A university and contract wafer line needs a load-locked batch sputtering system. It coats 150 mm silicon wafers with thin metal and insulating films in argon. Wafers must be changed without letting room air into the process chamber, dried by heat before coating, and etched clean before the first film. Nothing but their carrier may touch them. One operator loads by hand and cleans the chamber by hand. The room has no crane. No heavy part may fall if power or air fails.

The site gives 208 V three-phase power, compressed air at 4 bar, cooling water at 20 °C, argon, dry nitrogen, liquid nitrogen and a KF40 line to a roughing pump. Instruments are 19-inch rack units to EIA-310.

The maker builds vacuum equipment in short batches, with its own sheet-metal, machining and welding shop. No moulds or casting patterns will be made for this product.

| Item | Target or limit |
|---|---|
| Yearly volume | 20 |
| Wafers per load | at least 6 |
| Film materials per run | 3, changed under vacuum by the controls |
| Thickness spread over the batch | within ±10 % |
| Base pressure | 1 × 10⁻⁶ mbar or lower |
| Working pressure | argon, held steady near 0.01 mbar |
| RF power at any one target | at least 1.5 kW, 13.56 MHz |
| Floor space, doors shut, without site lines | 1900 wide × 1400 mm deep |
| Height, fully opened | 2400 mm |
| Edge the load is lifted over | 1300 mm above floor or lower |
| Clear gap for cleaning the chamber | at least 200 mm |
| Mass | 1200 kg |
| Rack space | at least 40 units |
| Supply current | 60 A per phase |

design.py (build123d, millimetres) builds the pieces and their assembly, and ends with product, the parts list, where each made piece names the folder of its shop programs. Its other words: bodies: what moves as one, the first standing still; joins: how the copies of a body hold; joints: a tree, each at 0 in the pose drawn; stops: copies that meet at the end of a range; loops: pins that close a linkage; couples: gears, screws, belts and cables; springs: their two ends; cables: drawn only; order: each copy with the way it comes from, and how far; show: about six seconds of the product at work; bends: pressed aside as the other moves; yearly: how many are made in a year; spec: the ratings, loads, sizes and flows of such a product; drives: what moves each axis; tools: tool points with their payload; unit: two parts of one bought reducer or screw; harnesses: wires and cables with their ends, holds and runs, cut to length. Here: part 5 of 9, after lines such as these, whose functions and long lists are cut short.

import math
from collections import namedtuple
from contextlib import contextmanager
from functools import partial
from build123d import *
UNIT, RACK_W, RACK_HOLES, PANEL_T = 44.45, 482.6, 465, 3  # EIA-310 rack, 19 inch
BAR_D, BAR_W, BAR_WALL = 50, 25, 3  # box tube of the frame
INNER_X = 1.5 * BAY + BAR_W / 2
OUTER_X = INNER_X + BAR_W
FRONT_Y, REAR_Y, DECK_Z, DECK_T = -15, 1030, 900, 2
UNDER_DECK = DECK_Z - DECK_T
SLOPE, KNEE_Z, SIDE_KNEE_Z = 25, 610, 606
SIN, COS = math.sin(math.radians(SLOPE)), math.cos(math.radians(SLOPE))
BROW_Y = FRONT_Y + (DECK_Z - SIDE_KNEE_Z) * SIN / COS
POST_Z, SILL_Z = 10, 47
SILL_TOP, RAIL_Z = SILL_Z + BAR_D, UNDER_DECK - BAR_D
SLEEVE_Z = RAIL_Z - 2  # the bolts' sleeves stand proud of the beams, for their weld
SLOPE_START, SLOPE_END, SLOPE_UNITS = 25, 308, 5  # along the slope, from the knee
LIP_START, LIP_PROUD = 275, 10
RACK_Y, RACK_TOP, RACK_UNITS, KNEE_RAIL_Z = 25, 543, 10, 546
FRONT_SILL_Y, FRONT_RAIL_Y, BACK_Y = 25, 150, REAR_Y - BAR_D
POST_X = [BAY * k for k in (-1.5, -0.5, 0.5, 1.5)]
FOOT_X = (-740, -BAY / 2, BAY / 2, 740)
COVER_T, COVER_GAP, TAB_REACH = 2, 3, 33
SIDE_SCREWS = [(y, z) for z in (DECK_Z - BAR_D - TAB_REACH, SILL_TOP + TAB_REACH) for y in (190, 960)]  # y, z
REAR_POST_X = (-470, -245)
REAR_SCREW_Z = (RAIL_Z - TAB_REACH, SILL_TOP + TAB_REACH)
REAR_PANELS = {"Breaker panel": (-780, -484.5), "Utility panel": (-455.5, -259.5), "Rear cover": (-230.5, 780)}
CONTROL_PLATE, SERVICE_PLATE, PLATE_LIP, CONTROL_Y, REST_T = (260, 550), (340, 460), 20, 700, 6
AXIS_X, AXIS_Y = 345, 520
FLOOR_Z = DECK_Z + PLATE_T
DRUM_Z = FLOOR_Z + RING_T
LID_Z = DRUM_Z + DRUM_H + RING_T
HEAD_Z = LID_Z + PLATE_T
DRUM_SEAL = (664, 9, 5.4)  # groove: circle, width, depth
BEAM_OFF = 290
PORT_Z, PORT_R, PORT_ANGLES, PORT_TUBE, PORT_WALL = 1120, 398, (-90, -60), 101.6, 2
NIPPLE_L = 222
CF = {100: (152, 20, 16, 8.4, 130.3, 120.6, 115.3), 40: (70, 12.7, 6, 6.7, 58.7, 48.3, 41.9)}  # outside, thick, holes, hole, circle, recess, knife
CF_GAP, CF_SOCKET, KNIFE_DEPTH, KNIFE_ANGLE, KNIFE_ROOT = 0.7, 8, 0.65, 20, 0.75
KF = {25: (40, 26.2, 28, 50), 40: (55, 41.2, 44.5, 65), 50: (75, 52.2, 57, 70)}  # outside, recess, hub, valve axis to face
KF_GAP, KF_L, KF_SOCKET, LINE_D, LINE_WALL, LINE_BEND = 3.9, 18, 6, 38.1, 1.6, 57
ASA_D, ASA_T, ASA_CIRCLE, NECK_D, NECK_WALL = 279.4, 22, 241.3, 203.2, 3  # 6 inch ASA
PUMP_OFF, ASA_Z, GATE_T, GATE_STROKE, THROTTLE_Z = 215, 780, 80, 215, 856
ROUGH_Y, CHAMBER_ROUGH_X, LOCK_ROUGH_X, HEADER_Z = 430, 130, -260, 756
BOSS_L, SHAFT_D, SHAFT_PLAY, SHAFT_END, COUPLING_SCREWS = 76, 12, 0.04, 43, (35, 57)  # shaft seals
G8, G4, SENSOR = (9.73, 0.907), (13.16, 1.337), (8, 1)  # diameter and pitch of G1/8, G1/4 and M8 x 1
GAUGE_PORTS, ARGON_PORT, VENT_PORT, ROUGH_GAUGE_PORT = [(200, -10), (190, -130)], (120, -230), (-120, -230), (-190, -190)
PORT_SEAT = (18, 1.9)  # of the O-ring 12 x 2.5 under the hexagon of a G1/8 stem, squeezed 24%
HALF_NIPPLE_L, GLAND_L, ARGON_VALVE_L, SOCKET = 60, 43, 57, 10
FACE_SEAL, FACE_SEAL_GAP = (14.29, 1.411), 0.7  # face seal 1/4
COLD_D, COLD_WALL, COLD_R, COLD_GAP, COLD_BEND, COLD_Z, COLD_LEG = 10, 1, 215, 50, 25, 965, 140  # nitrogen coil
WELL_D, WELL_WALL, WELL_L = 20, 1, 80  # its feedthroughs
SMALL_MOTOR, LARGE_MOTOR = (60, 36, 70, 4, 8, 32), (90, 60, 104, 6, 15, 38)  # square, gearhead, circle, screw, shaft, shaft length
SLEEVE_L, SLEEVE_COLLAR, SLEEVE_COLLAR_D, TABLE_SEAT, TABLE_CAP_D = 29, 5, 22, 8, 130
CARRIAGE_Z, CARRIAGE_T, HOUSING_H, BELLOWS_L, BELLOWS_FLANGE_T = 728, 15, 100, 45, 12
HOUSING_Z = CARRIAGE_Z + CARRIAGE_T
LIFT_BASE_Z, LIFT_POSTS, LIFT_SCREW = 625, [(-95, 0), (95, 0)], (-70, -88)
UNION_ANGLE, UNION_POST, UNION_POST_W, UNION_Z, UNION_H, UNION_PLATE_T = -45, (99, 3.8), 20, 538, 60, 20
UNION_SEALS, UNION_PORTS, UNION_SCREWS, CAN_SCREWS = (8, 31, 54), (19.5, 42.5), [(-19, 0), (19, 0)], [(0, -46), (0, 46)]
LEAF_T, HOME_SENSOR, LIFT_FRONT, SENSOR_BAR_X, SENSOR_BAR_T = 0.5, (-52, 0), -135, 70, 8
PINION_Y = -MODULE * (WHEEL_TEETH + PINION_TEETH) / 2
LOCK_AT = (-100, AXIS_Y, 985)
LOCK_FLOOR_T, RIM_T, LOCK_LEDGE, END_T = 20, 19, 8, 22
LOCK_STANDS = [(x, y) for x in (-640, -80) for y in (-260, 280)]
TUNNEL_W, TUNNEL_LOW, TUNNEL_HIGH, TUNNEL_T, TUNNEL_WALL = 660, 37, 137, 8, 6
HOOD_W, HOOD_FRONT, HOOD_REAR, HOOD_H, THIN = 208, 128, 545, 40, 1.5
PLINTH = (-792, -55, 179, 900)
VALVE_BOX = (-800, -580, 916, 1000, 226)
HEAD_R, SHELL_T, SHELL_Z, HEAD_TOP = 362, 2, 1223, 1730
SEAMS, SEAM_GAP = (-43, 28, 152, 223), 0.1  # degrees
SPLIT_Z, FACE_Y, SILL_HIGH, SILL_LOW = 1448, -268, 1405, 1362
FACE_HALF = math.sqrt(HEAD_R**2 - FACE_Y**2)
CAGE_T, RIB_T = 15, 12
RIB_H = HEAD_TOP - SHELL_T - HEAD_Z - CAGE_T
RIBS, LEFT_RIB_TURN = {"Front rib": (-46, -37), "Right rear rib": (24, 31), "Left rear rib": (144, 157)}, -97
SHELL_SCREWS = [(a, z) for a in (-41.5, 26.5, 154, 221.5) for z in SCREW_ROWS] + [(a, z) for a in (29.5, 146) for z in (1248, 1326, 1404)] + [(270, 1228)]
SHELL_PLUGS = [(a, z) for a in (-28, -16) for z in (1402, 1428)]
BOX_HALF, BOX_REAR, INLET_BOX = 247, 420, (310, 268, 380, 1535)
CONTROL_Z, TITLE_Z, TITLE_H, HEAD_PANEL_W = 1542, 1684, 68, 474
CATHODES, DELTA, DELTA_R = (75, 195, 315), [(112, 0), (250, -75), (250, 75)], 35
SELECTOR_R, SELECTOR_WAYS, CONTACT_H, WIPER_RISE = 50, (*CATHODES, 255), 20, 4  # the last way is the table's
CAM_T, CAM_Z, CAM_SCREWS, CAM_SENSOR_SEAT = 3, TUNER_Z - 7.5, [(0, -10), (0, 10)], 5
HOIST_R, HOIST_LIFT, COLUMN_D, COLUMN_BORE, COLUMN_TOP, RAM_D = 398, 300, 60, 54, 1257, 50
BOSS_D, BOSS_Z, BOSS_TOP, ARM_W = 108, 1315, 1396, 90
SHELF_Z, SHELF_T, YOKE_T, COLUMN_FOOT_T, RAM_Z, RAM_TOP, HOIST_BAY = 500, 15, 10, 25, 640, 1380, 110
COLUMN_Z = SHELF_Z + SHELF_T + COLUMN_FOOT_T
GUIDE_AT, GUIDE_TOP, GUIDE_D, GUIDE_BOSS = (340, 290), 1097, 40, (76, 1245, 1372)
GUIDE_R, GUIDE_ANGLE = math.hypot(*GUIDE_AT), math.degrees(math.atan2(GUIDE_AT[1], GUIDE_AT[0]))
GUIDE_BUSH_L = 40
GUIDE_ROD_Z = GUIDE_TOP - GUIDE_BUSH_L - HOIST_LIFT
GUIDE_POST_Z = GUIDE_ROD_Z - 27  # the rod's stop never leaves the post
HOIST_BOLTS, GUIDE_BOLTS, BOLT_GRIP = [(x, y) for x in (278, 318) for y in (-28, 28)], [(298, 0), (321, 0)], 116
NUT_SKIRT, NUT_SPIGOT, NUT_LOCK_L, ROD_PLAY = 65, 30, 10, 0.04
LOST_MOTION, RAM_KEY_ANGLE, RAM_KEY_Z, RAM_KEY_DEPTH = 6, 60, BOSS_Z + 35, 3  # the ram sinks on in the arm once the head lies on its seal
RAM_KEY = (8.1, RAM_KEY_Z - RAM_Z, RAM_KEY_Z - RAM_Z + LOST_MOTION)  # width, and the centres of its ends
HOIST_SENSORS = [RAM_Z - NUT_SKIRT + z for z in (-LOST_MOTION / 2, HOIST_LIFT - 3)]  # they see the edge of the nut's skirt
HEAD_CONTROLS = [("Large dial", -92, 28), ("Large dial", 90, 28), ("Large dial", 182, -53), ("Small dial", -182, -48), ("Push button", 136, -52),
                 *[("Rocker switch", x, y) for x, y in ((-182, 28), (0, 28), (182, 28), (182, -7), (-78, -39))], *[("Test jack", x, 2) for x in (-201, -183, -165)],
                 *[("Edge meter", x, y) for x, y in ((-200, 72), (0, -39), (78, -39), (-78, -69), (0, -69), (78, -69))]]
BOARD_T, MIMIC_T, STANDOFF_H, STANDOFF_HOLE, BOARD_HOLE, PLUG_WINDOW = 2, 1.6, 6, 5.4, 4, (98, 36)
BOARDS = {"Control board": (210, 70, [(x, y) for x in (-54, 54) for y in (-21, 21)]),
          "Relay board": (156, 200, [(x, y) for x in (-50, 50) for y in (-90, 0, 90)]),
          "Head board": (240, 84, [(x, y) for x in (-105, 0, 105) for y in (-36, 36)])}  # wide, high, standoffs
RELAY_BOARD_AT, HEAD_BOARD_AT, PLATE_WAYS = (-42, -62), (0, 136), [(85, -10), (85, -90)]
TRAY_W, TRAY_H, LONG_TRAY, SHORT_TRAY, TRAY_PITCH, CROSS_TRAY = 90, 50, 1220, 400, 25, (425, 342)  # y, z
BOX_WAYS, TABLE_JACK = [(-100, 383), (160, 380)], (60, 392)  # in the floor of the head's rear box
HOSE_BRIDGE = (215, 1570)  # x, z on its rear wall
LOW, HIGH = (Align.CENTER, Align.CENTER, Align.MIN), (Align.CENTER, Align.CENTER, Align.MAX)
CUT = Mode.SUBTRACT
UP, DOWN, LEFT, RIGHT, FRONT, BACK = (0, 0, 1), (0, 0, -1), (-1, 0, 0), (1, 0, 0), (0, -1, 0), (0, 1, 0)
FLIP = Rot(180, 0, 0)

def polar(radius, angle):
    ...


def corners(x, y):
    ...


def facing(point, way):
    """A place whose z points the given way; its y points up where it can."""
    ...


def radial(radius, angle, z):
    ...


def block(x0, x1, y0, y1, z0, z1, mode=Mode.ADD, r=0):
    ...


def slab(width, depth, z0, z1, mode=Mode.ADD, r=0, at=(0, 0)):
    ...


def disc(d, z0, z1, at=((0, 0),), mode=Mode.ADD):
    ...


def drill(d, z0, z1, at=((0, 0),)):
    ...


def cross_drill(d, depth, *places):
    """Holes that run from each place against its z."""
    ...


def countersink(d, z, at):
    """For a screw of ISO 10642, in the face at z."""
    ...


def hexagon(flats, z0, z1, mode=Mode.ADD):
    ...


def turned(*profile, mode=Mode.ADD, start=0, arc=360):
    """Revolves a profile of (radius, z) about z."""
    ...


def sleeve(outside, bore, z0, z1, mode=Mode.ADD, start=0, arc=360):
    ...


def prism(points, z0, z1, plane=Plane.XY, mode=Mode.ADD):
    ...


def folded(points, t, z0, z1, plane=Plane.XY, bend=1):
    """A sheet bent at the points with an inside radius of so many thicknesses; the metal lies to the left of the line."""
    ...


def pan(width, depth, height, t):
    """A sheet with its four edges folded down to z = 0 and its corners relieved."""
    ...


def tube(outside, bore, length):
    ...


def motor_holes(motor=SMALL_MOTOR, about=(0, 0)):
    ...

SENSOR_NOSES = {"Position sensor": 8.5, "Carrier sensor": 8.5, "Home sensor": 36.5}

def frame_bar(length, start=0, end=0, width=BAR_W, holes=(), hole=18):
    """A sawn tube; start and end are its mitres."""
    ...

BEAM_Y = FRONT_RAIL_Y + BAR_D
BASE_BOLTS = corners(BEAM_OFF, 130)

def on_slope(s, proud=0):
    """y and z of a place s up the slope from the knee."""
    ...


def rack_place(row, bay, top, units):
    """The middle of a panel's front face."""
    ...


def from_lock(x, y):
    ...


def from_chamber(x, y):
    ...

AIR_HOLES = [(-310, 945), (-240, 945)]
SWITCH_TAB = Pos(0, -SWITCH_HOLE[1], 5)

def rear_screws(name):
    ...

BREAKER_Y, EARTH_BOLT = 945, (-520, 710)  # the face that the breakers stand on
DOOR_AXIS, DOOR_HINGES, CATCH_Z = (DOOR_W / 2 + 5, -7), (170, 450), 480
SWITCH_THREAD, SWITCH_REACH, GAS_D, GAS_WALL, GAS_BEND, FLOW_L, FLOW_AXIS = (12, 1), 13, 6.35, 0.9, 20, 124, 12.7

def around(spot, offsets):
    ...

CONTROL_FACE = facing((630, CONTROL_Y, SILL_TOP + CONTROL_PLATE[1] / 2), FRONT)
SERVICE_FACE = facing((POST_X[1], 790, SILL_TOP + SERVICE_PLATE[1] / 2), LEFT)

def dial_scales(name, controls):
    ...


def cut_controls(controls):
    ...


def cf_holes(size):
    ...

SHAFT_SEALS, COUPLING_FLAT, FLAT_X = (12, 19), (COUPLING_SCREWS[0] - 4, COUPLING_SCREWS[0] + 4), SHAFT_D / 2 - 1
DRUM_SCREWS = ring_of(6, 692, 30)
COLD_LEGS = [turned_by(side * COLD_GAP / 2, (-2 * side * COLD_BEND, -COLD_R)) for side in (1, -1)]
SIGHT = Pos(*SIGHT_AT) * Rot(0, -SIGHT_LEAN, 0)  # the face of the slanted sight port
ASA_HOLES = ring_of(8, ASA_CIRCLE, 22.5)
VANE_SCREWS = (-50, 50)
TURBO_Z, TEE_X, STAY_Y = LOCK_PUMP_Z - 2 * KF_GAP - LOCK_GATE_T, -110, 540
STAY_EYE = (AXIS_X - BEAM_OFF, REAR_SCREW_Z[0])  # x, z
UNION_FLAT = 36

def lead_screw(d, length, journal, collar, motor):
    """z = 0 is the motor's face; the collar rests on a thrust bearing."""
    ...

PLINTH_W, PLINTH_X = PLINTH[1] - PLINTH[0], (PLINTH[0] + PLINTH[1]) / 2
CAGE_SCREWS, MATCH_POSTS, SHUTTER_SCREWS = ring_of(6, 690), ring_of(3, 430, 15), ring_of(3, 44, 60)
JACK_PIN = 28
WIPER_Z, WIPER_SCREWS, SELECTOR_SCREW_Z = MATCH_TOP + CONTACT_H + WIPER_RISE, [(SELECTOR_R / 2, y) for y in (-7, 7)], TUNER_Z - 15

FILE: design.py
def make_selector_shaft():
    high = CAM_Z - WIPER_Z - LEAF_T
    with BuildPart() as shaft:
        turned((0, 0), (32, 0), (32, 12), (16, 12), (16, high), (4, high), (4, high - 17), (0, high - 17))
        drill(4, 0, 12, WIPER_SCREWS)
        drill(4, high - 11, high, CAM_SCREWS)
        cross_drill(4, 16, radial(16, 0, SELECTOR_SCREW_Z - WIPER_Z - LEAF_T))
    return shaft.part


def make_selector_cam():  # a lobe stands under the sensor only while the wiper is on a contact; their uneven spacing tells which
    with BuildPart() as cam:
        with BuildSketch():
            Circle(20)
            for way in SELECTOR_WAYS:
                Rectangle(SELECTOR_R + 7, 8, CATHODES[2] - way, align=(Align.MIN, Align.CENTER))
        extrude(amount=CAM_T)
        drill(SMALL_MOTOR[4] + 0.3, 0, CAM_T)
        drill(4.2, 0, CAM_T, CAM_SCREWS)
    return cam.part


# ======================================================================== Head: cage and covers
SHELL_IN, SHELL_H = HEAD_R - SHELL_T, HEAD_TOP - SHELL_Z
BOX_Y = math.sqrt(HEAD_R**2 - (BOX_HALF - SHELL_T) ** 2)  # where the rear box meets the shell
FINGER_HOLES = [(-270, 0), (270, 0)]  # to lift it by; nothing live lies within 180 of them
ROOF_SCREWS = [polar(SHELL_IN - RIB_T / 2, a) for a in (-41.5, 29.5, 150, 221.5)]


def shell_holes(d, spots, start, end, base):
    """Radial holes between two angles, in a piece that starts at the height base."""
    places = [radial(HEAD_R + 1, a, z - base) for a, z in spots if start < a < end]
    if places:
        cross_drill(d, 16, *places)


def shell(start, end, low, high):
    """A rolled cover between two seams."""
    sleeve(2 * HEAD_R, 2 * SHELL_IN, 0, high - low, start=start + SEAM_GAP, arc=end - start - 2 * SEAM_GAP)
    shell_holes(5.5, SHELL_SCREWS, start, end, low)


def shell_notch(angle, half, low):
    """Open to the top, and so wide to each side of an angle."""
    arc = math.degrees(math.asin(half / HEAD_R))
    sleeve(2 * HEAD_R + 2, 2 * SHELL_IN - 2, low - SHELL_Z, SHELL_H, CUT, angle - arc, 2 * arc)


def make_cage_ring():
    with BuildPart() as ring:
        sleeve(2 * SHELL_IN, 674, 0, CAGE_T)
        drill(6.6, 0, CAGE_T, CAGE_SCREWS)
        shell_holes(5, SHELL_SCREWS, 260, 280, HEAD_Z)
    return ring.part


def rib(name):
    start, end = RIBS[name]
    with BuildPart() as bar:
        sleeve(2 * SHELL_IN, 2 * (SHELL_IN - RIB_T), 0, RIB_H, start=start, arc=end - start)
        shell_holes(5, SHELL_SCREWS, start, end, HEAD_Z + CAGE_T)
        drill(5, RIB_H - 12, RIB_H, ROOF_SCREWS)
    return bar.part


def make_front_rib():
    return rib("Front rib")


def make_right_rear_rib():
    return rib("Right rear rib")


def make_left_rear_rib():
    return rib("Left rear rib")


def make_left_head_cover():
    with BuildPart() as cover:
        shell(SEAMS[2], SEAMS[3], SHELL_Z, HEAD_TOP)
    return cover.part


def make_upper_right_cover():
    with BuildPart() as cover:
        shell(SEAMS[0], SEAMS[1], SPLIT_Z + 1, HEAD_TOP)
    return cover.part


def make_lower_right_cover():
    with BuildPart() as cover:
        shell(SEAMS[0], SEAMS[1], SHELL_Z, SPLIT_Z)
        shell_holes(19, SHELL_PLUGS, SEAMS[0], SEAMS[1], SHELL_Z)
        block(300, 400, -ARM_W / 2 - 1, ARM_W / 2 + 1, BOSS_Z - SHELL_Z - 1, BOSS_TOP - SHELL_Z + 1, CUT)
    return cover.part


def make_hole_plug():
    with BuildPart() as plug:
        turned((0, -6), (9.2, -6), (9.9, -2.2), (9.4, -2.2), (9.4, 0), (12, 0), (10, 1.5), (0, 2))
    return plug.part


def make_rear_head_shell():
    with BuildPart() as cover:
        shell(SEAMS[1], SEAMS[2], SHELL_Z, HEAD_TOP)
        shell_notch(90, BOX_HALF - 5, SPLIT_Z)
        with Locations(Rot(0, 0, GUIDE_ANGLE) * Pos(HEAD_R, 0, 0)):
            Box(40, 42, GUIDE_BOSS[2] - SHELL_Z + 1, align=LOW, mode=CUT)
    return cover.part


def make_head_apron():  # the front shell, cut away for the control face
    low, high = SILL_LOW - SHELL_Z, SILL_HIGH - SHELL_Z
    with BuildPart() as apron:
        sleeve(2 * HEAD_R, 2 * SHELL_IN, 0, SHELL_H, start=SEAMS[3] + SEAM_GAP, arc=SEAMS[0] + 360 - SEAMS[3] - 2 * SEAM_GAP)
        prism([(FACE_Y, high), (FACE_Y, SHELL_H), (-2 * HEAD_R - FACE_Y, SHELL_H), (-2 * HEAD_R - FACE_Y, 2 * low - high)], -HEAD_R, HEAD_R, Plane.YZ, CUT)
        thicken(apron.faces().filter_by(GeomType.CYLINDER).sort_by(SortBy.RADIUS)[0], -SHELL_T, mode=Mode.REPLACE)  # edges square to the sheet
        shell_notch(270, FACE_HALF, SILL_HIGH)
        shell_holes(5.5, SHELL_SCREWS, SEAMS[3], SEAMS[0] + 360, SHELL_Z)
    return apron.part


CONTROL_H = 4 * UNIT
CONTROL_SCREWS, TITLE_SCREWS = corners(HEAD_PANEL_W / 2 - 6, 50), [(side * (HEAD_PANEL_W / 2 - 6), 0) for side in (-1, 1)]


def make_head_face():  # y up from the control panel's middle, z outward; its foot is folded out as the sill that closes the apron
    half, foot, top = FACE_HALF * SHELL_IN / HEAD_R, SILL_HIGH - CONTROL_Z, HEAD_TOP - CONTROL_Z
    drop, reach, _ = Vector(SILL_HIGH - SILL_LOW, HEAD_R + FACE_Y).normalized()
    with BuildPart() as face:
        with BuildSketch(Plane((0, foot, 0), x_dir=RIGHT, z_dir=(0, reach, drop))):
            with Locations((0, -FACE_Y / reach)):
                Ellipse(SHELL_IN, SHELL_IN / reach)
            split(bisect_by=Plane.XZ.offset(SHELL_T))
        extrude(amount=-SHELL_T)
        folded([(top, 0), (foot, 0), (foot - 3 * drop, 3 * reach)], SHELL_T, 5 - half, half - 5, Plane.YZ)
        block(-half, half, foot + SHELL_T, top, -SHELL_T, 0)
        slab(444, CONTROL_H - 12, -SHELL_T, 0, CUT, 4)
        slab(460, 22, -SHELL_T, 0, CUT, 2, (0, 72))
        drill(4, -SHELL_T, 0, CONTROL_SCREWS + [(x, TITLE_Z - CONTROL_Z) for x, _ in TITLE_SCREWS])
        drill(STANDOFF_HOLE, -SHELL_T, 0, around(HEAD_BOARD_AT, BOARDS["Head board"][2]))
    return face.part

def make_head_bezel():
    with BuildPart() as bezel:
        block(-FACE_HALF, FACE_HALF, -CONTROL_H / 2 - 14, HEAD_TOP - CONTROL_Z - 2, 0, 5, r=2)
        slab(HEAD_PANEL_W + 1, CONTROL_H + 1, 0, 5, CUT)
        slab(HEAD_PANEL_W + 1, TITLE_H + 1, 0, 5, CUT, at=(0, TITLE_Z - CONTROL_Z))
    return bezel.part


def head_panel(height, screws, controls=()):
    with BuildPart() as panel:
        slab(HEAD_PANEL_W, height, -PANEL_T, 0, r=1)
        drill(4.5, -PANEL_T, 0, screws)
        countersink(4, 0, screws)
        cut_controls(controls)
    return panel.part


def make_head_control_panel():
    with BuildPart() as panel:
        add(head_panel(CONTROL_H, CONTROL_SCREWS, HEAD_CONTROLS))
        dial_scales("Head control panel", HEAD_CONTROLS)
    return panel.part


def make_head_title_panel():
    return head_panel(TITLE_H, TITLE_SCREWS)


BOX_H = HEAD_TOP - SPLIT_Z
SOCKET_AT, RF_JACK = (392, 1578), (300, 1681)  # y, z


def make_rear_box():  # sides and floor are folded from its back, and the seams are welded
    bend = 2 * SHELL_T
    with BuildPart() as box:
        folded([(BOX_Y, -SHELL_T), (BOX_REAR, -SHELL_T), (BOX_REAR, BOX_H)], SHELL_T, bend - BOX_HALF, BOX_HALF - bend, Plane.YZ)
        block(SHELL_T + 0.2 - BOX_HALF, BOX_HALF - SHELL_T - 0.2, BOX_Y, BOX_REAR - bend, -SHELL_T, 0)
        drill(2 * HEAD_R, -SHELL_T, 0)
        folded([(BOX_HALF, BOX_Y), (BOX_HALF, BOX_REAR), (-BOX_HALF, BOX_REAR), (-BOX_HALF, BOX_Y)], SHELL_T, SHELL_T, BOX_H)
        for side in (-1, 1):
            block(side * (BOX_HALF - SHELL_T), side * BOX_HALF, BOX_Y, BOX_REAR - bend, -SHELL_T, SHELL_T)
        drill(50, -SHELL_T, 0, BOX_WAYS)
        drill(16.4, -SHELL_T, 0, [TABLE_JACK])
        cross_drill(20.4, SHELL_T, facing((-BOX_HALF, SOCKET_AT[0], SOCKET_AT[1] - SPLIT_Z), LEFT))
        cross_drill(64, SHELL_T, facing((BOX_HALF, RF_JACK[0] + 5, RF_JACK[1] - SPLIT_Z), RIGHT))
        with Locations(facing((HOSE_BRIDGE[0], BOX_REAR, HOSE_BRIDGE[1] - SPLIT_Z), BACK)), GridLocations(0, 14, 1, 2):
            Box(24, 6, SHELL_T, align=HIGH, mode=CUT)  # the feed hose is tied to the bridge between them
    return box.part


def make_rf_inlet_box():  # y up, z outward
    out, front, rear, low = INLET_BOX
    with BuildPart() as box:
        pan(rear - front, HEAD_TOP - low, out - BOX_HALF, SHELL_T)
        drill(16.4, 0, out, [(RF_JACK[0] - (front + rear) / 2, RF_JACK[1] - (HEAD_TOP + low) / 2)])
    return box.part


def make_rf_connector():  # bulkhead jack with the cable's plug on it
    with BuildPart() as plug:
        turned((0, -16), (8, -16), (8, 0), (16, 0), (16, 8), (14, 8), (14, 12), (17, 12), (17, 36), (13, 36), (13, 41), (15, 41), (15, 50), (9, 54), (9, 62), (0, 62))
        sleeve(8, 4, -JACK_PIN, -16)  # the inner conductor
    return plug.part


def make_screen_gland():
    with BuildPart() as gland:
        disc(16, -11, 0)
        hexagon(20, 0, 4)
        disc(17, 4, 8)
        hexagon(20, 8, 18)
        drill(10, -11, 18)
    return gland.part


def make_head_connector():
    with BuildPart() as plug:
        slab(46, 56, 0, 30, r=6)
        disc(20, -18, 0)
    return plug.part


HOSE_BRACKET_X, MANIFOLD_BOLTS, MANIFOLD_H, MANIFOLD_T = -190, (-63, 0, 63), 150, 46
RETURN_MANIFOLD, FEED_MANIFOLD = (362, 1348), (34, 1455)  # y, z on the hose bracket; x, z on the water bracket


def make_hose_bracket():  # x to the rear, y up
    with BuildPart() as plate:
        block(312, 395, 1268 - SPLIT_Z, -SHELL_T, 0, SHELL_T)
        drill(9, 0, SHELL_T, [(RETURN_MANIFOLD[0], RETURN_MANIFOLD[1] + z - SPLIT_Z) for z in MANIFOLD_BOLTS])
    return plate.part


MANIFOLD_PORT = facing((0, MANIFOLD_H / 2, -27), BACK)
MANIFOLD_BRANCH = facing((0, 32, -MANIFOLD_T), DOWN)


def make_water_manifold():  # behind its bracket at z = 0; it anchors the hoist's hose loop
    with BuildPart() as manifold:
        slab(30, MANIFOLD_H, -MANIFOLD_T, 0)
        drill(8, -14, 0, [(0, y) for y in MANIFOLD_BOLTS])
        cross_drill(11, 50, MANIFOLD_PORT)
        cross_drill(16, 29, MANIFOLD_PORT)
        cross_drill(G4[0], 11, MANIFOLD_BRANCH)
        cross_drill(6, MANIFOLD_T - 27, MANIFOLD_BRANCH)
    return manifold.part


def make_head_roof():
    with BuildPart() as roof:
        disc(2 * SHELL_IN - 1, 0, SHELL_T)
        block(-HEAD_R, HEAD_R, -HEAD_R, FACE_Y + SHELL_T + 0.5, 0, SHELL_T, CUT)
        block(7 - BOX_HALF, BOX_HALF - 7, 0, BOX_REAR - SHELL_T - 0.5, 0, SHELL_T, r=3)
        drill(5.5, 0, SHELL_T, ROOF_SCREWS)
        drill(22, 0, SHELL_T, FINGER_HOLES)
        with BuildSketch():  # vents
            with Locations((0, 200)), GridLocations(110, 16, 3, 6):
                SlotOverall(90, 5)
        extrude(amount=SHELL_T, mode=CUT)
    return roof.part


# ======================================================================== Hoist
SHELF_SEAT = 32  # of the motor's screws


def make_hoist_shelf():  # the column stands on its boss
    top = SHELF_T + COLUMN_FOOT_T
    with BuildPart() as shelf:
        slab(100, HOIST_BAY, 0, SHELF_T)
        slab(90, 90, SHELF_T, top, r=4)
        drill(26, 0, top)
        drill(42.1, SHELF_T + 3, top)
        drill(6.6, 0, top, motor_holes(LARGE_MOTOR))
        drill(11, SHELF_SEAT, top, motor_holes(LARGE_MOTOR))
        block(0, 45, -4, 4, SHELF_T + 13, top, CUT)  # way to the set screw
    return shelf.part


def make_hoist_yoke():
    with BuildPart() as yoke:
        block(BEAM_OFF + BAR_D / 2 - HOIST_R, INNER_X - AXIS_X - HOIST_R, -HOIST_BAY / 2, HOIST_BAY / 2, 0, YOKE_T)
        drill(COLUMN_D + 0.1, 0, YOKE_T)
    return yoke.part


def make_hoist_column():
    with BuildPart() as column:
        sleeve(COLUMN_D, COLUMN_BORE, 0, COLUMN_TOP - COLUMN_Z)
        cross_drill(14, 6, *[radial(COLUMN_D / 2, -90, z - COLUMN_Z) for z in HOIST_SENSORS])
    return column.part


def make_sensor_boss():
    return tube(14, SENSOR[0], SENSOR_NOSES["Position sensor"])


def collar(outside, bore, high):
    """Held by an M4 set screw."""
    with BuildPart() as ring:
        sleeve(outside, bore + 0.1, 0, high)
        chamfer(ring.edges().filter_by(GeomType.CIRCLE).sort_by(SortBy.RADIUS)[-2:], 1.5)
        cross_drill(4, outside / 2, radial(outside / 2, 90, high / 2))
    return ring.part


def make_column_collar():
    return collar(77, COLUMN_D, 40)


def make_ram_collar():
    return collar(70, RAM_D, 14)


def make_guide_collar():
    return collar(64, GUIDE_D, 45)


def make_column_bush():  # bored 0.1 over, of which the press takes 0.03
    with BuildPart() as bush:
        turned((RAM_D / 2 + 0.05, 0), (COLUMN_BORE / 2 - 0.5, 0), (COLUMN_BORE / 2 + 0.02, 2), (COLUMN_BORE / 2 + 0.02, 50), (RAM_D / 2 + 0.05, 50))
    return bush.part


NUT_LOCK = radial(RAM_D / 2, 0, NUT_SPIGOT / 2)  # a set screw keeps the nut from turning in the ram


def make_hoist_ram():
    length, r = RAM_TOP - RAM_Z, (RAM_D - ROD_PLAY) / 2
    with BuildPart() as ram:
        turned((19, 0), (r, 0), (r, length - 2), (r - 1, length), (15, length), (15, NUT_SPIGOT), (19, NUT_SPIGOT))
        cross_drill(6, NUT_LOCK_L, NUT_LOCK)
        with BuildSketch(Plane(radial(RAM_D / 2, RAM_KEY_ANGLE, sum(RAM_KEY[1:]) / 2))):  # keyway for the arm's screw
            SlotCenterToCenter(LOST_MOTION, RAM_KEY[0], rotation=90)
        extrude(amount=-RAM_KEY_DEPTH, mode=CUT)
    return ram.part


def make_hoist_nut():  # its skirt runs in the column
    with BuildPart() as piece:
        turned((12, -NUT_SKIRT), (COLUMN_BORE / 2 - 0.2, -NUT_SKIRT), (COLUMN_BORE / 2 - 0.2, 0), (19.04, 0), (19.04, NUT_SPIGOT), (12, NUT_SPIGOT))
        cross_drill(6.1, NUT_LOCK_L, NUT_LOCK)
    return piece.part


def make_hoist_screw():
    return lead_screw(23.9, 480, 24.96, SHELF_T + 14, LARGE_MOTOR)


def make_thrust_bearing():
    return tube(42, 25, 11)


def arm_outline(start, reach, width, boss, z0, z1):
    """A bar along x that blends into a round boss."""
    with BuildSketch(Plane.XY.offset(z0)) as outline:
        with Locations((reach, 0)):
            Circle(boss / 2)
            Rectangle(reach - start, width, align=(Align.MAX, Align.CENTER))
        fillet(outline.vertices().group_by(Axis.X)[1], 11)
        fillet(outline.vertices().group_by(Axis.X)[0], 4)
    extrude(outline.sketch, amount=z1 - z0)


def make_hoist_arm():  # in the chamber's frame, from the boss's underside
    high = BOSS_TOP - BOSS_Z
    with BuildPart() as arm:
        arm_outline(262, HOIST_R, ARM_W, BOSS_D, 0, high)
        chamfer(arm.edges().filter_by(Plane.XY), 2)
        drill(RAM_D, 0, RAM_TOP - BOSS_Z, [(HOIST_R, 0)])
        drill(12, 0, high, HOIST_BOLTS)
        drill(18, HEAD_Z + BOLT_GRIP - BOSS_Z, high, HOIST_BOLTS)
        cross_drill(8, BOSS_D / 2, Pos(HOIST_R, 0, 0) * radial(BOSS_D / 2, RAM_KEY_ANGLE, RAM_KEY_Z - BOSS_Z))
    return arm.part


def make_hoist_riser():
    with BuildPart() as riser:
        block(262, 332, -ARM_W / 2, ARM_W / 2, 0, BOSS_Z - HEAD_Z, r=6)
        drill(12, 0, BOSS_Z - HEAD_Z, HOIST_BOLTS)
    return riser.part


BUSH_PINS = (-17.5, 17.5)  # the tips of two screws keep the bush in the post if the hoist runs against it


def make_guide_post():
    length = GUIDE_TOP - GUIDE_POST_Z
    with BuildPart() as post:
        add(frame_bar(length, width=BAR_D))
        cross_drill(5, 5, *[facing((length - GUIDE_BUSH_L / 2, BAR_D, z), BACK) for z in BUSH_PINS])
    return post.part


def make_guide_bush():
    side = BAR_D - 2 * BAR_WALL + 0.04
    with BuildPart() as bush:
        slab(side, side, 0, GUIDE_BUSH_L, r=2)
        drill(GUIDE_D + 0.2, 0, GUIDE_BUSH_L)
        cross_drill(5.2, 10.5, *[facing((x, BAR_D / 2, GUIDE_BUSH_L / 2), BACK) for x in BUSH_PINS])
    return bush.part


GUIDE_ROD_TOP = GUIDE_BOSS[2] - 30


def make_guide_rod():  # its foot carries the hoist's upper stop
    with BuildPart() as rod:
        disc(GUIDE_D - ROD_PLAY, 0, GUIDE_ROD_TOP - GUIDE_ROD_Z)
        chamfer(rod.edges().filter_by(GeomType.CIRCLE), 1)
        drill(8, 0, 26)
    return rod.part


def make_guide_stop():  # round, so it runs in the post at any angle
    with BuildPart() as stop:
        turned((4.1, 0), (19.5, 0), (21.5, 4), (21.5, 15), (4.1, 15))
    return stop.part


WATER_SCREWS = [(-18, 22), (8, 22)]


def make_guide_arm():  # x runs out from the chamber's axis, z up from the top plate
    d, low, top = GUIDE_BOSS[0], GUIDE_BOSS[1] - HEAD_Z, GUIDE_BOSS[2] - HEAD_Z
    with BuildPart() as arm:
        arm_outline(286, GUIDE_R, 40, d, low, top)
        block(286, 334, -20, 20, 0, low, r=4)
        drill(GUIDE_D, low, GUIDE_ROD_TOP - HEAD_Z, [(GUIDE_R, 0)])
        drill(12, 0, top, GUIDE_BOLTS)
        drill(18, BOLT_GRIP, top, GUIDE_BOLTS)
        cross_drill(8, d / 2, Pos(GUIDE_R, 0, 0) * radial(d / 2, 30, low + 50))
        drill(5, top - 14, top, [tuple(Vector(GUIDE_R, 0) + Vector(p).rotate(Axis.Z, -GUIDE_ANGLE))[:2] for p in WATER_SCREWS])
    return arm.part


def make_water_bracket():  # stands on the guide arm's boss
    with BuildPart() as bracket:
        folded([(0, 162), (0, 0), (34, 0)], SHELL_T, -28, 70, Plane.YZ)
        drill(5.5, 0, SHELL_T, WATER_SCREWS)
        cross_drill(9, SHELL_T, *[facing((FEED_MANIFOLD[0], 0, FEED_MANIFOLD[1] + z - GUIDE_BOSS[2]), FRONT) for z in MANIFOLD_BOLTS])
    return bracket.part


# ======================================================================== Layout, in the order of assembly
PLACES, BODIES, JOINS, ORDER, STANDARD = {}, {"frame": []}, [], [], {}
BENCH, RIDES = [ORDER], ["frame"]
OUT, BEHIND = 1, -1  # a piece comes from its own +z or -z
HERE = Location()


def way_of(place, way):
    if isinstance(way, int):
        way = Plane(place).z_dir * way
    return [round(v, 6) + 0.0 for v in way]


def point(place, x=0, y=0, z=0):
    return [round(v, 3) for v in (place * Pos(x, y, z)).position]


def copies(piece, places, body=None):
    """Adds copies of a piece to a body and gives their names."""
    places, before = [places] if isinstance(places, Location) else list(places), PLACES.setdefault(piece, [])
    names = [f"{piece}-{len(before) + k + 1}" for k in range(len(places))]
    before += places
    BODIES.setdefault(body or RIDES[-1], []).extend(names)
    return names


def place_of(copy):
    piece, number = copy.rsplit("-", 1)
    return PLACES[piece][int(number) - 1]


def join(kind, these, those):
    """The shorter list is spread evenly over the longer."""
    count = max(len(these), len(those))
    JOINS.extend([these[k * len(these) // count], those[k * len(those) // count], kind] for k in range(count))


def step(names, way=None, travel=60, **how):
    BENCH[-1].append({"put": names, **({"from": way, "travel": travel} if way else {}), **how})
    return names


def put(piece, places, way=OUT, travel=60, singly=False, **joined):
    """One step for each way from which the copies come; way may be a dict that says how else they get there."""
    names = copies(piece, places)
    if isinstance(way, dict):
        step(names, **way)
    elif singly:
        for name in names:
            step([name], way_of(place_of(name), way), travel)
    else:
        ways = [way_of(place_of(name), way) for name in names]
        for one in dict.fromkeys(map(tuple, ways)):
            step([name for name, w in zip(names, ways) if tuple(w) == one], list(one), travel)
    for kind, others in joined.items():
        join(kind, names, others)
    return names


def put_unit(parts, way=OUT, travel=60):
    """The parts of one bought unit, each as piece, place and, if it moves, body."""
    return step([copies(*part)[0] for part in parts], way_of(parts[0][1], way), travel)


@contextmanager
def aside(name, way=None, travel=60, **how):
    """What is put inside is built on the bench, then fitted as one."""
    BENCH.append([])
    yield
    steps = BENCH.pop()
    BENCH[-1].append({"group": name, "steps": steps})
    step(["@" + name], way and list(way), travel, **how)


@contextmanager
def riding(body):
    RIDES.append(body)
    yield
    RIDES.pop()


def spread(frame, spots, z=0, turn=HERE):
    return [frame * Pos(x, y, z) * turn for x, y in spots]


SCREWS = {"Cap screw": "ISO4762", "Pan screw": "ISO7045", "Flat screw": "ISO10642", "Bolt": "ISO4017", "Set screw": "ISO4026", "Stud": "ROD"}


def screws(kind, d, length, places, way=OUT, travel=0, singly=False):
    name = f"{kind} M{d}x{length}"
    STANDARD[name] = {"bought": f"{SCREWS[kind]} M{d}x{length}", "finish": "stainless"}
    return put(name, places, way, travel or length + 2, singly)


def nuts(d, places, way=OUT):
    STANDARD[f"Nut M{d}"] = {"bought": f"ISO4032 M{d}", "finish": "stainless"}
    return put(f"Nut M{d}", places, way, 10, True)


def back_nuts(d, places, wall=COVER_T):
    """Behind the panel that the unions stand on."""
    STANDARD[f"Thin nut M{d}"] = {"bought": f"ISO4035 M{d}x1.5"}
    return put(f"Thin nut M{d}", [at * Pos(0, 0, -wall) * FLIP for at in places], OUT, 70)


def o_rings(bore, cord, places, way=OUT, travel=30, **joined):
    name = f"O-ring {bore}x{cord}"
    STANDARD[name] = {"bought": f"ORING {bore}x{cord}", "material": "rubber FKM"}
    return put(name, places, way, travel, **joined)


def dowels(d, length, places, way=OUT, **joined):
    """Each is driven in flush at its place."""
    name = f"Dowel {d}x{length}"
    STANDARD[name] = {"bought": f"ISO2338 {d}x{length}"}
    return put(name, [at * Pos(0, 0, -length) for at in places], way, length + 2, **joined)


def screw_in(piece, at, travel=60):
    """A G1/8 stem on its O-ring."""
    o_rings(12, 2.5, at * Pos(0, 0, -PORT_SEAT[1] / 2), OUT, 10)
    put(piece, at, OUT, travel)


SOCKET_TURNS = {"table pinion": -90, "lift screw": 90, "sprocket": 180, "shutter": -90, "load": -90, "tune": -90, "selector": -90}


def drive_unit(motor, at, body, travel=60):
    """A motor or actuator with its shaft, which belongs to the body; the case is turned to where its plug has room."""
    return put_unit([(motor, at * Rot(0, 0, SOCKET_TURNS.get(body, 0))), (motor + " shaft", at, body)], OUT, travel)


def motor_screws(at):
    screws("Cap screw", 4, 45, spread(at, motor_holes(), SMALL_MOTOR[1]), singly=True)


def seal_boss(at, wall):
    boss = put("Seal boss", at, weld=wall)
    put("Shaft bush", at * Pos(0, 0, -6), BEHIND, 120, press=boss)
    o_rings(SHAFT_D, 2.5, [at * Pos(0, 0, z) for z in SHAFT_SEALS], OUT, BOSS_L, press=boss)


MOTORS, ON_DECK, ON_HEAD, CONTROLS, CHASSIS, BRANCH_FITTINGS = {}, {}, {}, {}, {}, {}  # the copies on which lines end


def sealed_drive(body, at, shaft, motor, travel):
    """A shaft is coupled to its motor and pushed through the seal boss."""
    with aside(body + " drive", way_of(at, OUT), travel):
        MOTORS[body] = drive_unit(motor, at * Pos(0, 0, BOSS_L), body)
        with riding(body):
            put("Shaft coupling", at, BEHIND)
            put(shaft, at, BEHIND)
            screws("Set screw", 4, 6, [at * radial(r, 0, z) for r, z in zip((FLAT_X + 6, 9), COUPLING_SCREWS)])
    motor_screws(at * Pos(0, 0, BOSS_L))


def cf_seat(size, face):
    """Lays the gasket on a flange's face, and gives the place of its mate."""
    put(f"CF{size} gasket", face * Pos(0, 0, CF_GAP / 2 - 1), OUT, 20)
    return face * Pos(0, 0, CF_GAP)


def cf100_bolts(face, tapped=False):
    thick = CF[100][1]
    screws("Bolt", 8, 35 if tapped else 50, spread(face, cf_holes(100), CF_GAP + thick), singly=True)
    if not tapped:
        nuts(8, spread(face, cf_holes(100), -thick, FLIP))


def small_viewport(face):
    at = cf_seat(40, face)
    put_unit([("Small viewport", at), ("Small window", at)], OUT, 30)
    screws("Cap screw", 6, 25, spread(at, cf_holes(40), CF[40][1]))


def kf_seat(size, face):
    """Lays the centring ring on a flange's face, and gives the place of its mate."""
    put(f"KF{size} ring", face * Pos(0, 0, KF_GAP / 2), OUT, 20)
    return face * Pos(0, 0, KF_GAP)


def kf_close(size, face, flanges, turn=0, travel=0):
    at, travel = face * Pos(0, 0, KF_GAP / 2) * Rot(0, 0, turn), travel or {25: 32, 40: 40, 50: 110}[size]
    for half, flange in zip((at * Rot(0, 0, 180), at), flanges):
        put(f"KF{size} clamp", half, way_of(half * Rot(90, 0, 0), OUT), travel, clamp=[flange])


def along(point, way, across=LEFT):
    """The place of a frame tube."""
    return Plane(point, x_dir=way, z_dir=across).location


CHAMBER, LOCK, HOIST = Pos(AXIS_X, AXIS_Y), Pos(LOCK_AT), Pos(from_chamber(HOIST_R, 0))
GUIDE, PUMP = Pos(from_chamber(*GUIDE_AT)), Pos(from_chamber(0, PUMP_OFF))
COVER_SWITCHES = [facing((x, y, SILL_TOP + 35), way) * Pos(0, 0, -COVER_T - SWITCH_REACH) for x, y, way in ((-OUTER_X, 620, LEFT), (OUTER_X, 780, RIGHT), (600, REAR_Y, BACK))]
ROOF_SWITCH = CHAMBER * Pos(0, BOX_REAR - SHELL_T - 35, HEAD_TOP - SHELL_T - SWITCH_REACH) * Rot(0, 0, 180)
SIDE_SWITCH_R, SIDE_SWITCH_Z = math.sqrt(SHELL_IN**2 - (35 + 4) ** 2) - SWITCH_REACH, 1640  # beside the rear ribs, behind the covers that come off
SIDE_SWITCHES = [CHAMBER * radial(SIDE_SWITCH_R, angle, SIDE_SWITCH_Z) * Rot(0, 0, turn) * Pos(0, 35)
                 for angle, turn in ((RIBS["Left rear rib"][1], -90), (RIBS["Right rear rib"][0], 90))]
HOIST_EYES = [HOIST * radial(COLUMN_D / 2 + 6, -90, z) for z in HOIST_SENSORS]
SIDE_X, STAY_TAB = INNER_X + BAR_W / 2, facing((STAY_EYE[0], STAY_Y, STAY_EYE[1]), FRONT)


def level(frame, z):
    return frame * Pos(0, 0, z)


def tab_places(spots, way):
    """The upper tabs hang from a rail, the lower ones stand on a sill."""
    return [facing(p, way) * Rot(0, 0, 0 if p[2] > KNEE_Z else 180) for p in sorted(spots, key=lambda p: -p[2])]


def side_frame(side):
    x = side * SIDE_X
    front = put("Front post", along((x, FRONT_Y, POST_Z), UP))
    slope = put("Slope bar", along((x, FRONT_Y, SIDE_KNEE_Z), (0, SIN, COS)), weld=front)
    top = put("Top bar", along((x, BROW_Y, DECK_Z), BACK), weld=slope)
    rear = put("Corner post", along((x, REAR_Y, DECK_Z), DOWN), weld=top)
    sill = put("Side sill", along((x, FRONT_Y + BAR_D, SILL_TOP), BACK), weld=front + rear)
    put("Cover tab", tab_places([(side * (OUTER_X - COVER_T), y, z) for y, z in SIDE_SCREWS], (side, 0, 0)), weld=top + sill)
    return front, top, rear, sill


RISER_Y, REAR_TRAY = CROSS_TRAY[0] + TRAY_W / 2, (INNER_X - 20 - LONG_TRAY / 2, BACK_Y - TRAY_W / 2 - 10)
TRAY_TABS = [facing((x, RISER_Y, REAR_SCREW_Z[1]), BACK) * Rot(0, 0, 180) for x in POST_X[1:3]]
TRAY_TABS += [facing((REAR_TRAY[0] + k * TRAY_PITCH, REAR_TRAY[1] + TRAY_W / 2, REAR_SCREW_Z[1]), FRONT) * Rot(0, 0, 180) for k in (-17, 4)]


def weld_trays(beams, plate):
    """Two lie beside the floor beams, and one behind the service plate."""
    inside = [x - math.copysign((BAR_D + TRAY_W) / 2, x) for x in POST_X[1:3]]
    put("Short tray", [along((x, RISER_Y + 5 + SHORT_TRAY / 2, SILL_TOP - 15), BACK, UP) for x in inside], DOWN, 60, weld=beams)
    put("Short tray", along((POST_X[1] + PLATE_LIP + TRAY_W / 2, BACK_Y - 10 - SHORT_TRAY / 2, CROSS_TRAY[1] + 40), BACK, UP), RIGHT, 20, weld=plate)
    put("Cover tab", TRAY_TABS, UP, 20, weld=beams * 2)


def lay_trays():
    """They go in after the pumps: one on two risers behind the racks, and one along the rear."""
    with aside("cross tray", path=[[0, 0, 55], [-1500, 0, 0]]):
        risers = put("Short tray", [along((x, RISER_Y, SILL_TOP + SHORT_TRAY / 2), UP, BACK) for x in POST_X[1:3]])
        put("Long tray", Pos(0, *CROSS_TRAY), FRONT, weld=risers)
    put("Long tray", Pos(*REAR_TRAY, SILL_TOP), {"path": [[0, 0, 55], [1300, 0, 0]]})
    for at in TRAY_TABS:
        put("Cover screw", level(at, THIN), {"path": [[25 * v for v in way_of(at, OUT)], [0, 0, 40], [0, 50 * way_of(at, OUT)[1], 0]]})


def clinch(name, face, sheet):
    """A board's standoffs, in the sheet that lies behind the face."""
    return name, face, put("Board standoff", spread(face, BOARDS[name][2]), BEHIND, 16, press=sheet)


def fit_board(name, face, posts, out=30, up=130):
    return put(name, level(face, STANDOFF_H), {"path": [point(Rot(*face.orientation), z=out), point(Rot(*face.orientation), y=up)]}, snap=posts)[0]

def lay_frame():
    fronts, tops, rears, sills = (a + b for a, b in zip(side_frame(-1), side_frame(1)))
    low, high = SILL_Z + BAR_D / 2, RAIL_Z + BAR_D / 2
    front_sill = put("Long sill", Pos(-INNER_X, FRONT_SILL_Y, low), FRONT, 100, weld=sills)
    rear_sill = put("Long sill", Pos(-INNER_X, BACK_Y, low), BACK, weld=rears)
    front_rail = put("Long sill", Pos(-INNER_X, FRONT_RAIL_Y, high), UP, weld=tops)
    rear_rail = put("Long sill", Pos(-INNER_X, BACK_Y, high), UP, weld=rears)
    beams = []
    for piece, xs, y, z, ends in (("Floor beam", POST_X[1:3], FRONT_SILL_Y + BAR_D, low, front_sill + rear_sill),
                                  ("Chamber beam", [LOCK_AT[0] + x for x, _ in LOCK_STANDS[::2]], BEAM_Y, high, front_rail + rear_rail),
                                  ("Chamber beam", (AXIS_X - BEAM_OFF, AXIS_X + BEAM_OFF), BEAM_Y, high, front_rail + rear_rail)):
        for x in xs:
            beams += put(piece, along((x + BAR_D / 2, y, z), BACK, UP), UP if z == high else DOWN, 100, weld=ends)
    beam = put("Plate beam", Pos(POST_X[2] + BAR_D / 2, CONTROL_Y - 15, low), DOWN, 100, weld=beams[1:2] + sills[1:])
    put("Control plate", level(CONTROL_FACE, -PLATE_LIP), UP, 20, weld=beam)
    weld_trays(beams[:2], put("Service plate", level(SERVICE_FACE, -PLATE_LIP), UP, 20, weld=beams[:1]))
    put("Unit rest", spread(HERE, [(-527, 360), (0, 420)], SILL_TOP), UP, 20, weld=[sills[0], beams[0], *beams[:2]])
    put("Cover tab", [at * SWITCH_TAB for at in COVER_SWITCHES], UP, 20, True, weld=sills + rear_sill)
    put("Beam sleeve", spread(HERE, [from_lock(*p) for p in LOCK_STANDS] + [from_chamber(*p) for p in BASE_BOLTS], SLEEVE_Z), weld=beams[2:])
    put("Guide post", GUIDE * along((0, -BAR_D / 2, GUIDE_POST_Z), UP), UP, 200, weld=beams[-1:])
    uprights = put("Hoist upright", [along((POST_X[3], AXIS_Y + y, SILL_Z), UP) for y in (-HOIST_BAY / 2 - BAR_D, HOIST_BAY / 2)], UP, DECK_Z, weld=sills[1:])
    join("weld", uprights, tops[1:])
    shelf = put("Hoist shelf", level(HOIST, SHELF_Z), RIGHT, 120, weld=uprights)
    yoke = put("Hoist yoke", level(HOIST, UNDER_DECK - YOKE_T), weld=uprights + beams[-1:])
    put("Sensor boss", [at * FLIP for at in HOIST_EYES], FRONT, weld=put("Hoist column", level(HOIST, COLUMN_Z), UP, 400, weld=shelf + yoke))
    posts = put("Rack post", [along((x, RACK_Y, SILL_TOP), UP) for x in POST_X], FRONT, 100, weld=front_sill)
    knee = put("Knee rail", Pos(-INNER_X, RACK_Y, KNEE_RAIL_Z + BAR_W / 2), FRONT, 100, weld=posts)
    rails = {row: [rack_place(row, bay, 0, units) * Rot(0, 0, turn) * Pos(RACK_HOLES / 2, 0, -PANEL_T) for bay in (-1, 0, 1) for turn in (180, 0)]
             for row, units in (("rack", RACK_UNITS), ("slope", SLOPE_UNITS))}
    put("Rack rail", rails["rack"], weld=[posts[(k + 1) // 2] for k in range(6)])
    face = put("Slope face", Pos(0, 0, KNEE_Z), FRONT, 160, weld=fronts + knee)
    put("Slope rail", rails["slope"], BEHIND, 150, True, weld=face)
    rear_posts = put("Rear post", [along((x, BACK_Y, SILL_TOP), UP) for x in REAR_POST_X], BACK, weld=rear_sill)
    join("weld", rear_posts, rear_rail)
    with aside("power box", BACK, 210):
        box = put("Power box", Pos(0, 0, SILL_TOP), weld=rears[:1] + rear_posts[:1])
        put("Breaker plate", facing((0, BREAKER_Y, 0), FRONT), BACK, 100, weld=box)
    put("Switchgear hood", HERE, {"path": [[0, -20, 0], [0, 0, 100], [-400, 0, 0]]}, weld=box)
    put("Cover tab", tab_places([(x, REAR_Y - COVER_T, z) for name in REAR_PANELS for x, z in rear_screws(name)], BACK), weld=rear_rail + rear_sill)
    put("Cover tab", STAY_TAB, weld=beams[4:5])
    hinges = [Pos(*DOOR_AXIS, z) for z in DOOR_HINGES]
    put("Hinge pin half", hinges, FRONT, weld=posts[2:3])
    put("Door magnet", facing((POST_X[1] + 9.5, RACK_Y, CATCH_Z), FRONT), glue=posts[1:2])
    feet = [(x, y + BAR_D / 2) for y in (FRONT_SILL_Y, BACK_Y) for x in FOOT_X]
    put("Foot pad", spread(HERE, feet, SILL_Z - 12), DOWN, weld=front_sill + rear_sill)
    put("Levelling foot", spread(HERE, feet), DOWN, 80)
    deck = put("Deck", Pos(0, 0, DECK_Z), UP, 420)
    put("Plinth skirt", Pos(PLINTH_X, PLINTH[2] + PANEL_T, DECK_Z), weld=deck)
    put("Valve box", facing(((VALVE_BOX[0] + VALVE_BOX[1]) / 2, VALVE_BOX[2], DECK_Z + VALVE_BOX[4] / 2), BACK), UP, weld=deck)
    put("Deck grommet", spread(HERE, AIR_HOLES, DECK_Z), snap=deck)
    put("Name plate", Location((-662, *on_slope(LIP_START + 19, LIP_PROUD)), (90 - SLOPE, 0, 0)), glue=deck)


THROTTLE = PUMP * radial(NECK_D / 2, 0, THROTTLE_Z) * Rot(0, 0, 90)
ROUGH_FACES = {size: facing((x, ROUGH_Y, HEADER_Z + KF[size][3] + KF_GAP), DOWN) for size, x in ((40, CHAMBER_ROUGH_X), (50, LOCK_ROUGH_X))}
PORTS = [CHAMBER * radial(PORT_R, a, PORT_Z) for a in PORT_ANGLES]
GAUGE_FACES = spread(CHAMBER, GAUGE_PORTS, DECK_Z + SOCKET - HALF_NIPPLE_L, FLIP)
ARGON = CHAMBER * Pos(*ARGON_PORT, DECK_Z + SOCKET - GLAND_L)
TUNNEL_FACE = LOCK * facing((END_T, 0, 0), RIGHT)


def lay_throttle():
    sealed_drive("throttle", THROTTLE, "Throttle shaft", "Vane actuator", 280)
    with riding("throttle"):
        vane = level(PUMP, THROTTLE_Z + FLAT_X) * Rot(0, 0, 90)
        put("Throttle vane", vane, UP, 80)
        screws("Cap screw", 4, 10, spread(vane, [(0, y) for y in VANE_SCREWS], 2), travel=80)


def lay_ports():
    put("CF100 blank", cf_seat(100, PORTS[0]))
    cf100_bolts(PORTS[0], True)
    at = cf_seat(100, PORTS[1])
    end = level(at, NIPPLE_L)
    with aside("viewport nipple", way_of(at, OUT)):
        put("CF100 flange", [at, end * FLIP], BEHIND, weld=put("Viewport tube", level(at, CF_SOCKET)))
    cf100_bolts(PORTS[1], True)
    at = cf_seat(100, end)
    put_unit([("Large viewport", at), ("Large window", at)])
    cf100_bolts(end)
    small_viewport(LOCK * SIGHT)


def lay_chamber():
    with aside("chamber", path=[[0, -40, 0], [0, 0, 500]]):
        base = put("Base plate", level(CHAMBER, DECK_Z))
        neck = put("Pump neck", level(PUMP, ASA_Z + 10), DOWN, weld=base)
        put("Pump flange", level(PUMP, ASA_Z), DOWN, weld=neck)
        seal_boss(THROTTLE, neck)
        screws("Bolt", 20, 40, spread(PUMP, ASA_HOLES, ASA_Z + ASA_T), singly=True)  # they hang in the flange until the gate valve comes
        stub = put("Chamber roughing stub", ROUGH_FACES[40] * FLIP * Pos(0, 0, KF_L - KF_SOCKET), DOWN, weld=base)
        put("KF40 flange", ROUGH_FACES[40] * FLIP, DOWN, weld=stub)
        put("KF25 half nipple", [face * FLIP for face in GAUGE_FACES], DOWN, weld=base)
        put("Argon gland", ARGON, DOWN, weld=base)
        put("Cold trap", level(CHAMBER, COLD_Z), UP, 110, weld=put("Cold trap well", spread(CHAMBER, COLD_LEGS, FLOOR_Z - WELL_L), DOWN, weld=base))
        lay_throttle()
        o_rings(655, 7, level(CHAMBER, FLOOR_Z + DRUM_SEAL[2] / 2))
        with aside("drum", UP):
            wall = put("Drum wall", level(CHAMBER, DRUM_Z))
            put("Drum flange", level(CHAMBER, FLOOR_Z), DOWN, weld=wall)
            put("Drum flange", level(CHAMBER, LID_Z) * FLIP, UP, weld=wall)
            floor = put("Tunnel floor", level(LOCK, TUNNEL_LOW), LEFT, 300, weld=wall)
            middle = level(LOCK, (TUNNEL_LOW + TUNNEL_HIGH) / 2)
            sides = put("Tunnel side", [middle, middle * FLIP], LEFT, 320, weld=floor)
            join("weld", sides, wall)
            roof = put("Tunnel roof", level(LOCK, TUNNEL_HIGH - TUNNEL_T), LEFT, 320, weld=sides + wall)
            put("Tunnel flange", TUNNEL_FACE, LEFT, weld=floor + sides + roof)
            put("CF40 flange", LOCK * SIGHT * FLIP, BEHIND, weld=roof)
            put("CF100 tapped flange", [at * FLIP for at in PORTS], BEHIND, weld=wall)
            lay_ports()
        screws("Cap screw", 6, 25, spread(CHAMBER, DRUM_SCREWS, DECK_Z + 8, FLIP), travel=40, singly=True)
    screws("Bolt", 10, 65, spread(CHAMBER, BASE_BOLTS, SLEEVE_Z, FLIP))
    for k, (gauge, face) in enumerate(zip(("Ion gauge", "Capacitance gauge"), GAUGE_FACES), 1):
        kf_close(25, face, [f"KF25 half nipple-{k}"] + put(gauge, kf_seat(25, face)), travel=50)
    screw_in("Thermocouple gauge", CHAMBER * Pos(*ROUGH_GAUGE_PORT, DECK_Z) * FLIP)
    screw_in("Vent valve", CHAMBER * Pos(*VENT_PORT, DECK_Z) * FLIP * Rot(0, 0, 180))
    put("Argon gasket", ARGON * FLIP)
    put("Argon valve", level(ARGON, -FACE_SEAL_GAP) * FLIP)


LIFT, PINION = CHAMBER * Pos(LIFT_SCREW), CHAMBER * Pos(0, PINION_Y)
BELLOWS_Z, UNION = HOUSING_Z + HOUSING_H, CHAMBER * Rot(0, 0, UNION_ANGLE)
TABLE_WATER = [UNION * radial(UNION_FLAT, 0, UNION_Z + z) for z in UNION_PORTS]
SENSOR_BAR = CHAMBER * facing((SENSOR_BAR_X, LIFT_FRONT, LIFT_BASE_Z), FRONT)


def insulated_screws(seats):
    put("Screw sleeve", seats)
    put("Clamp screw", [level(at, SLEEVE_COLLAR) for at in seats])
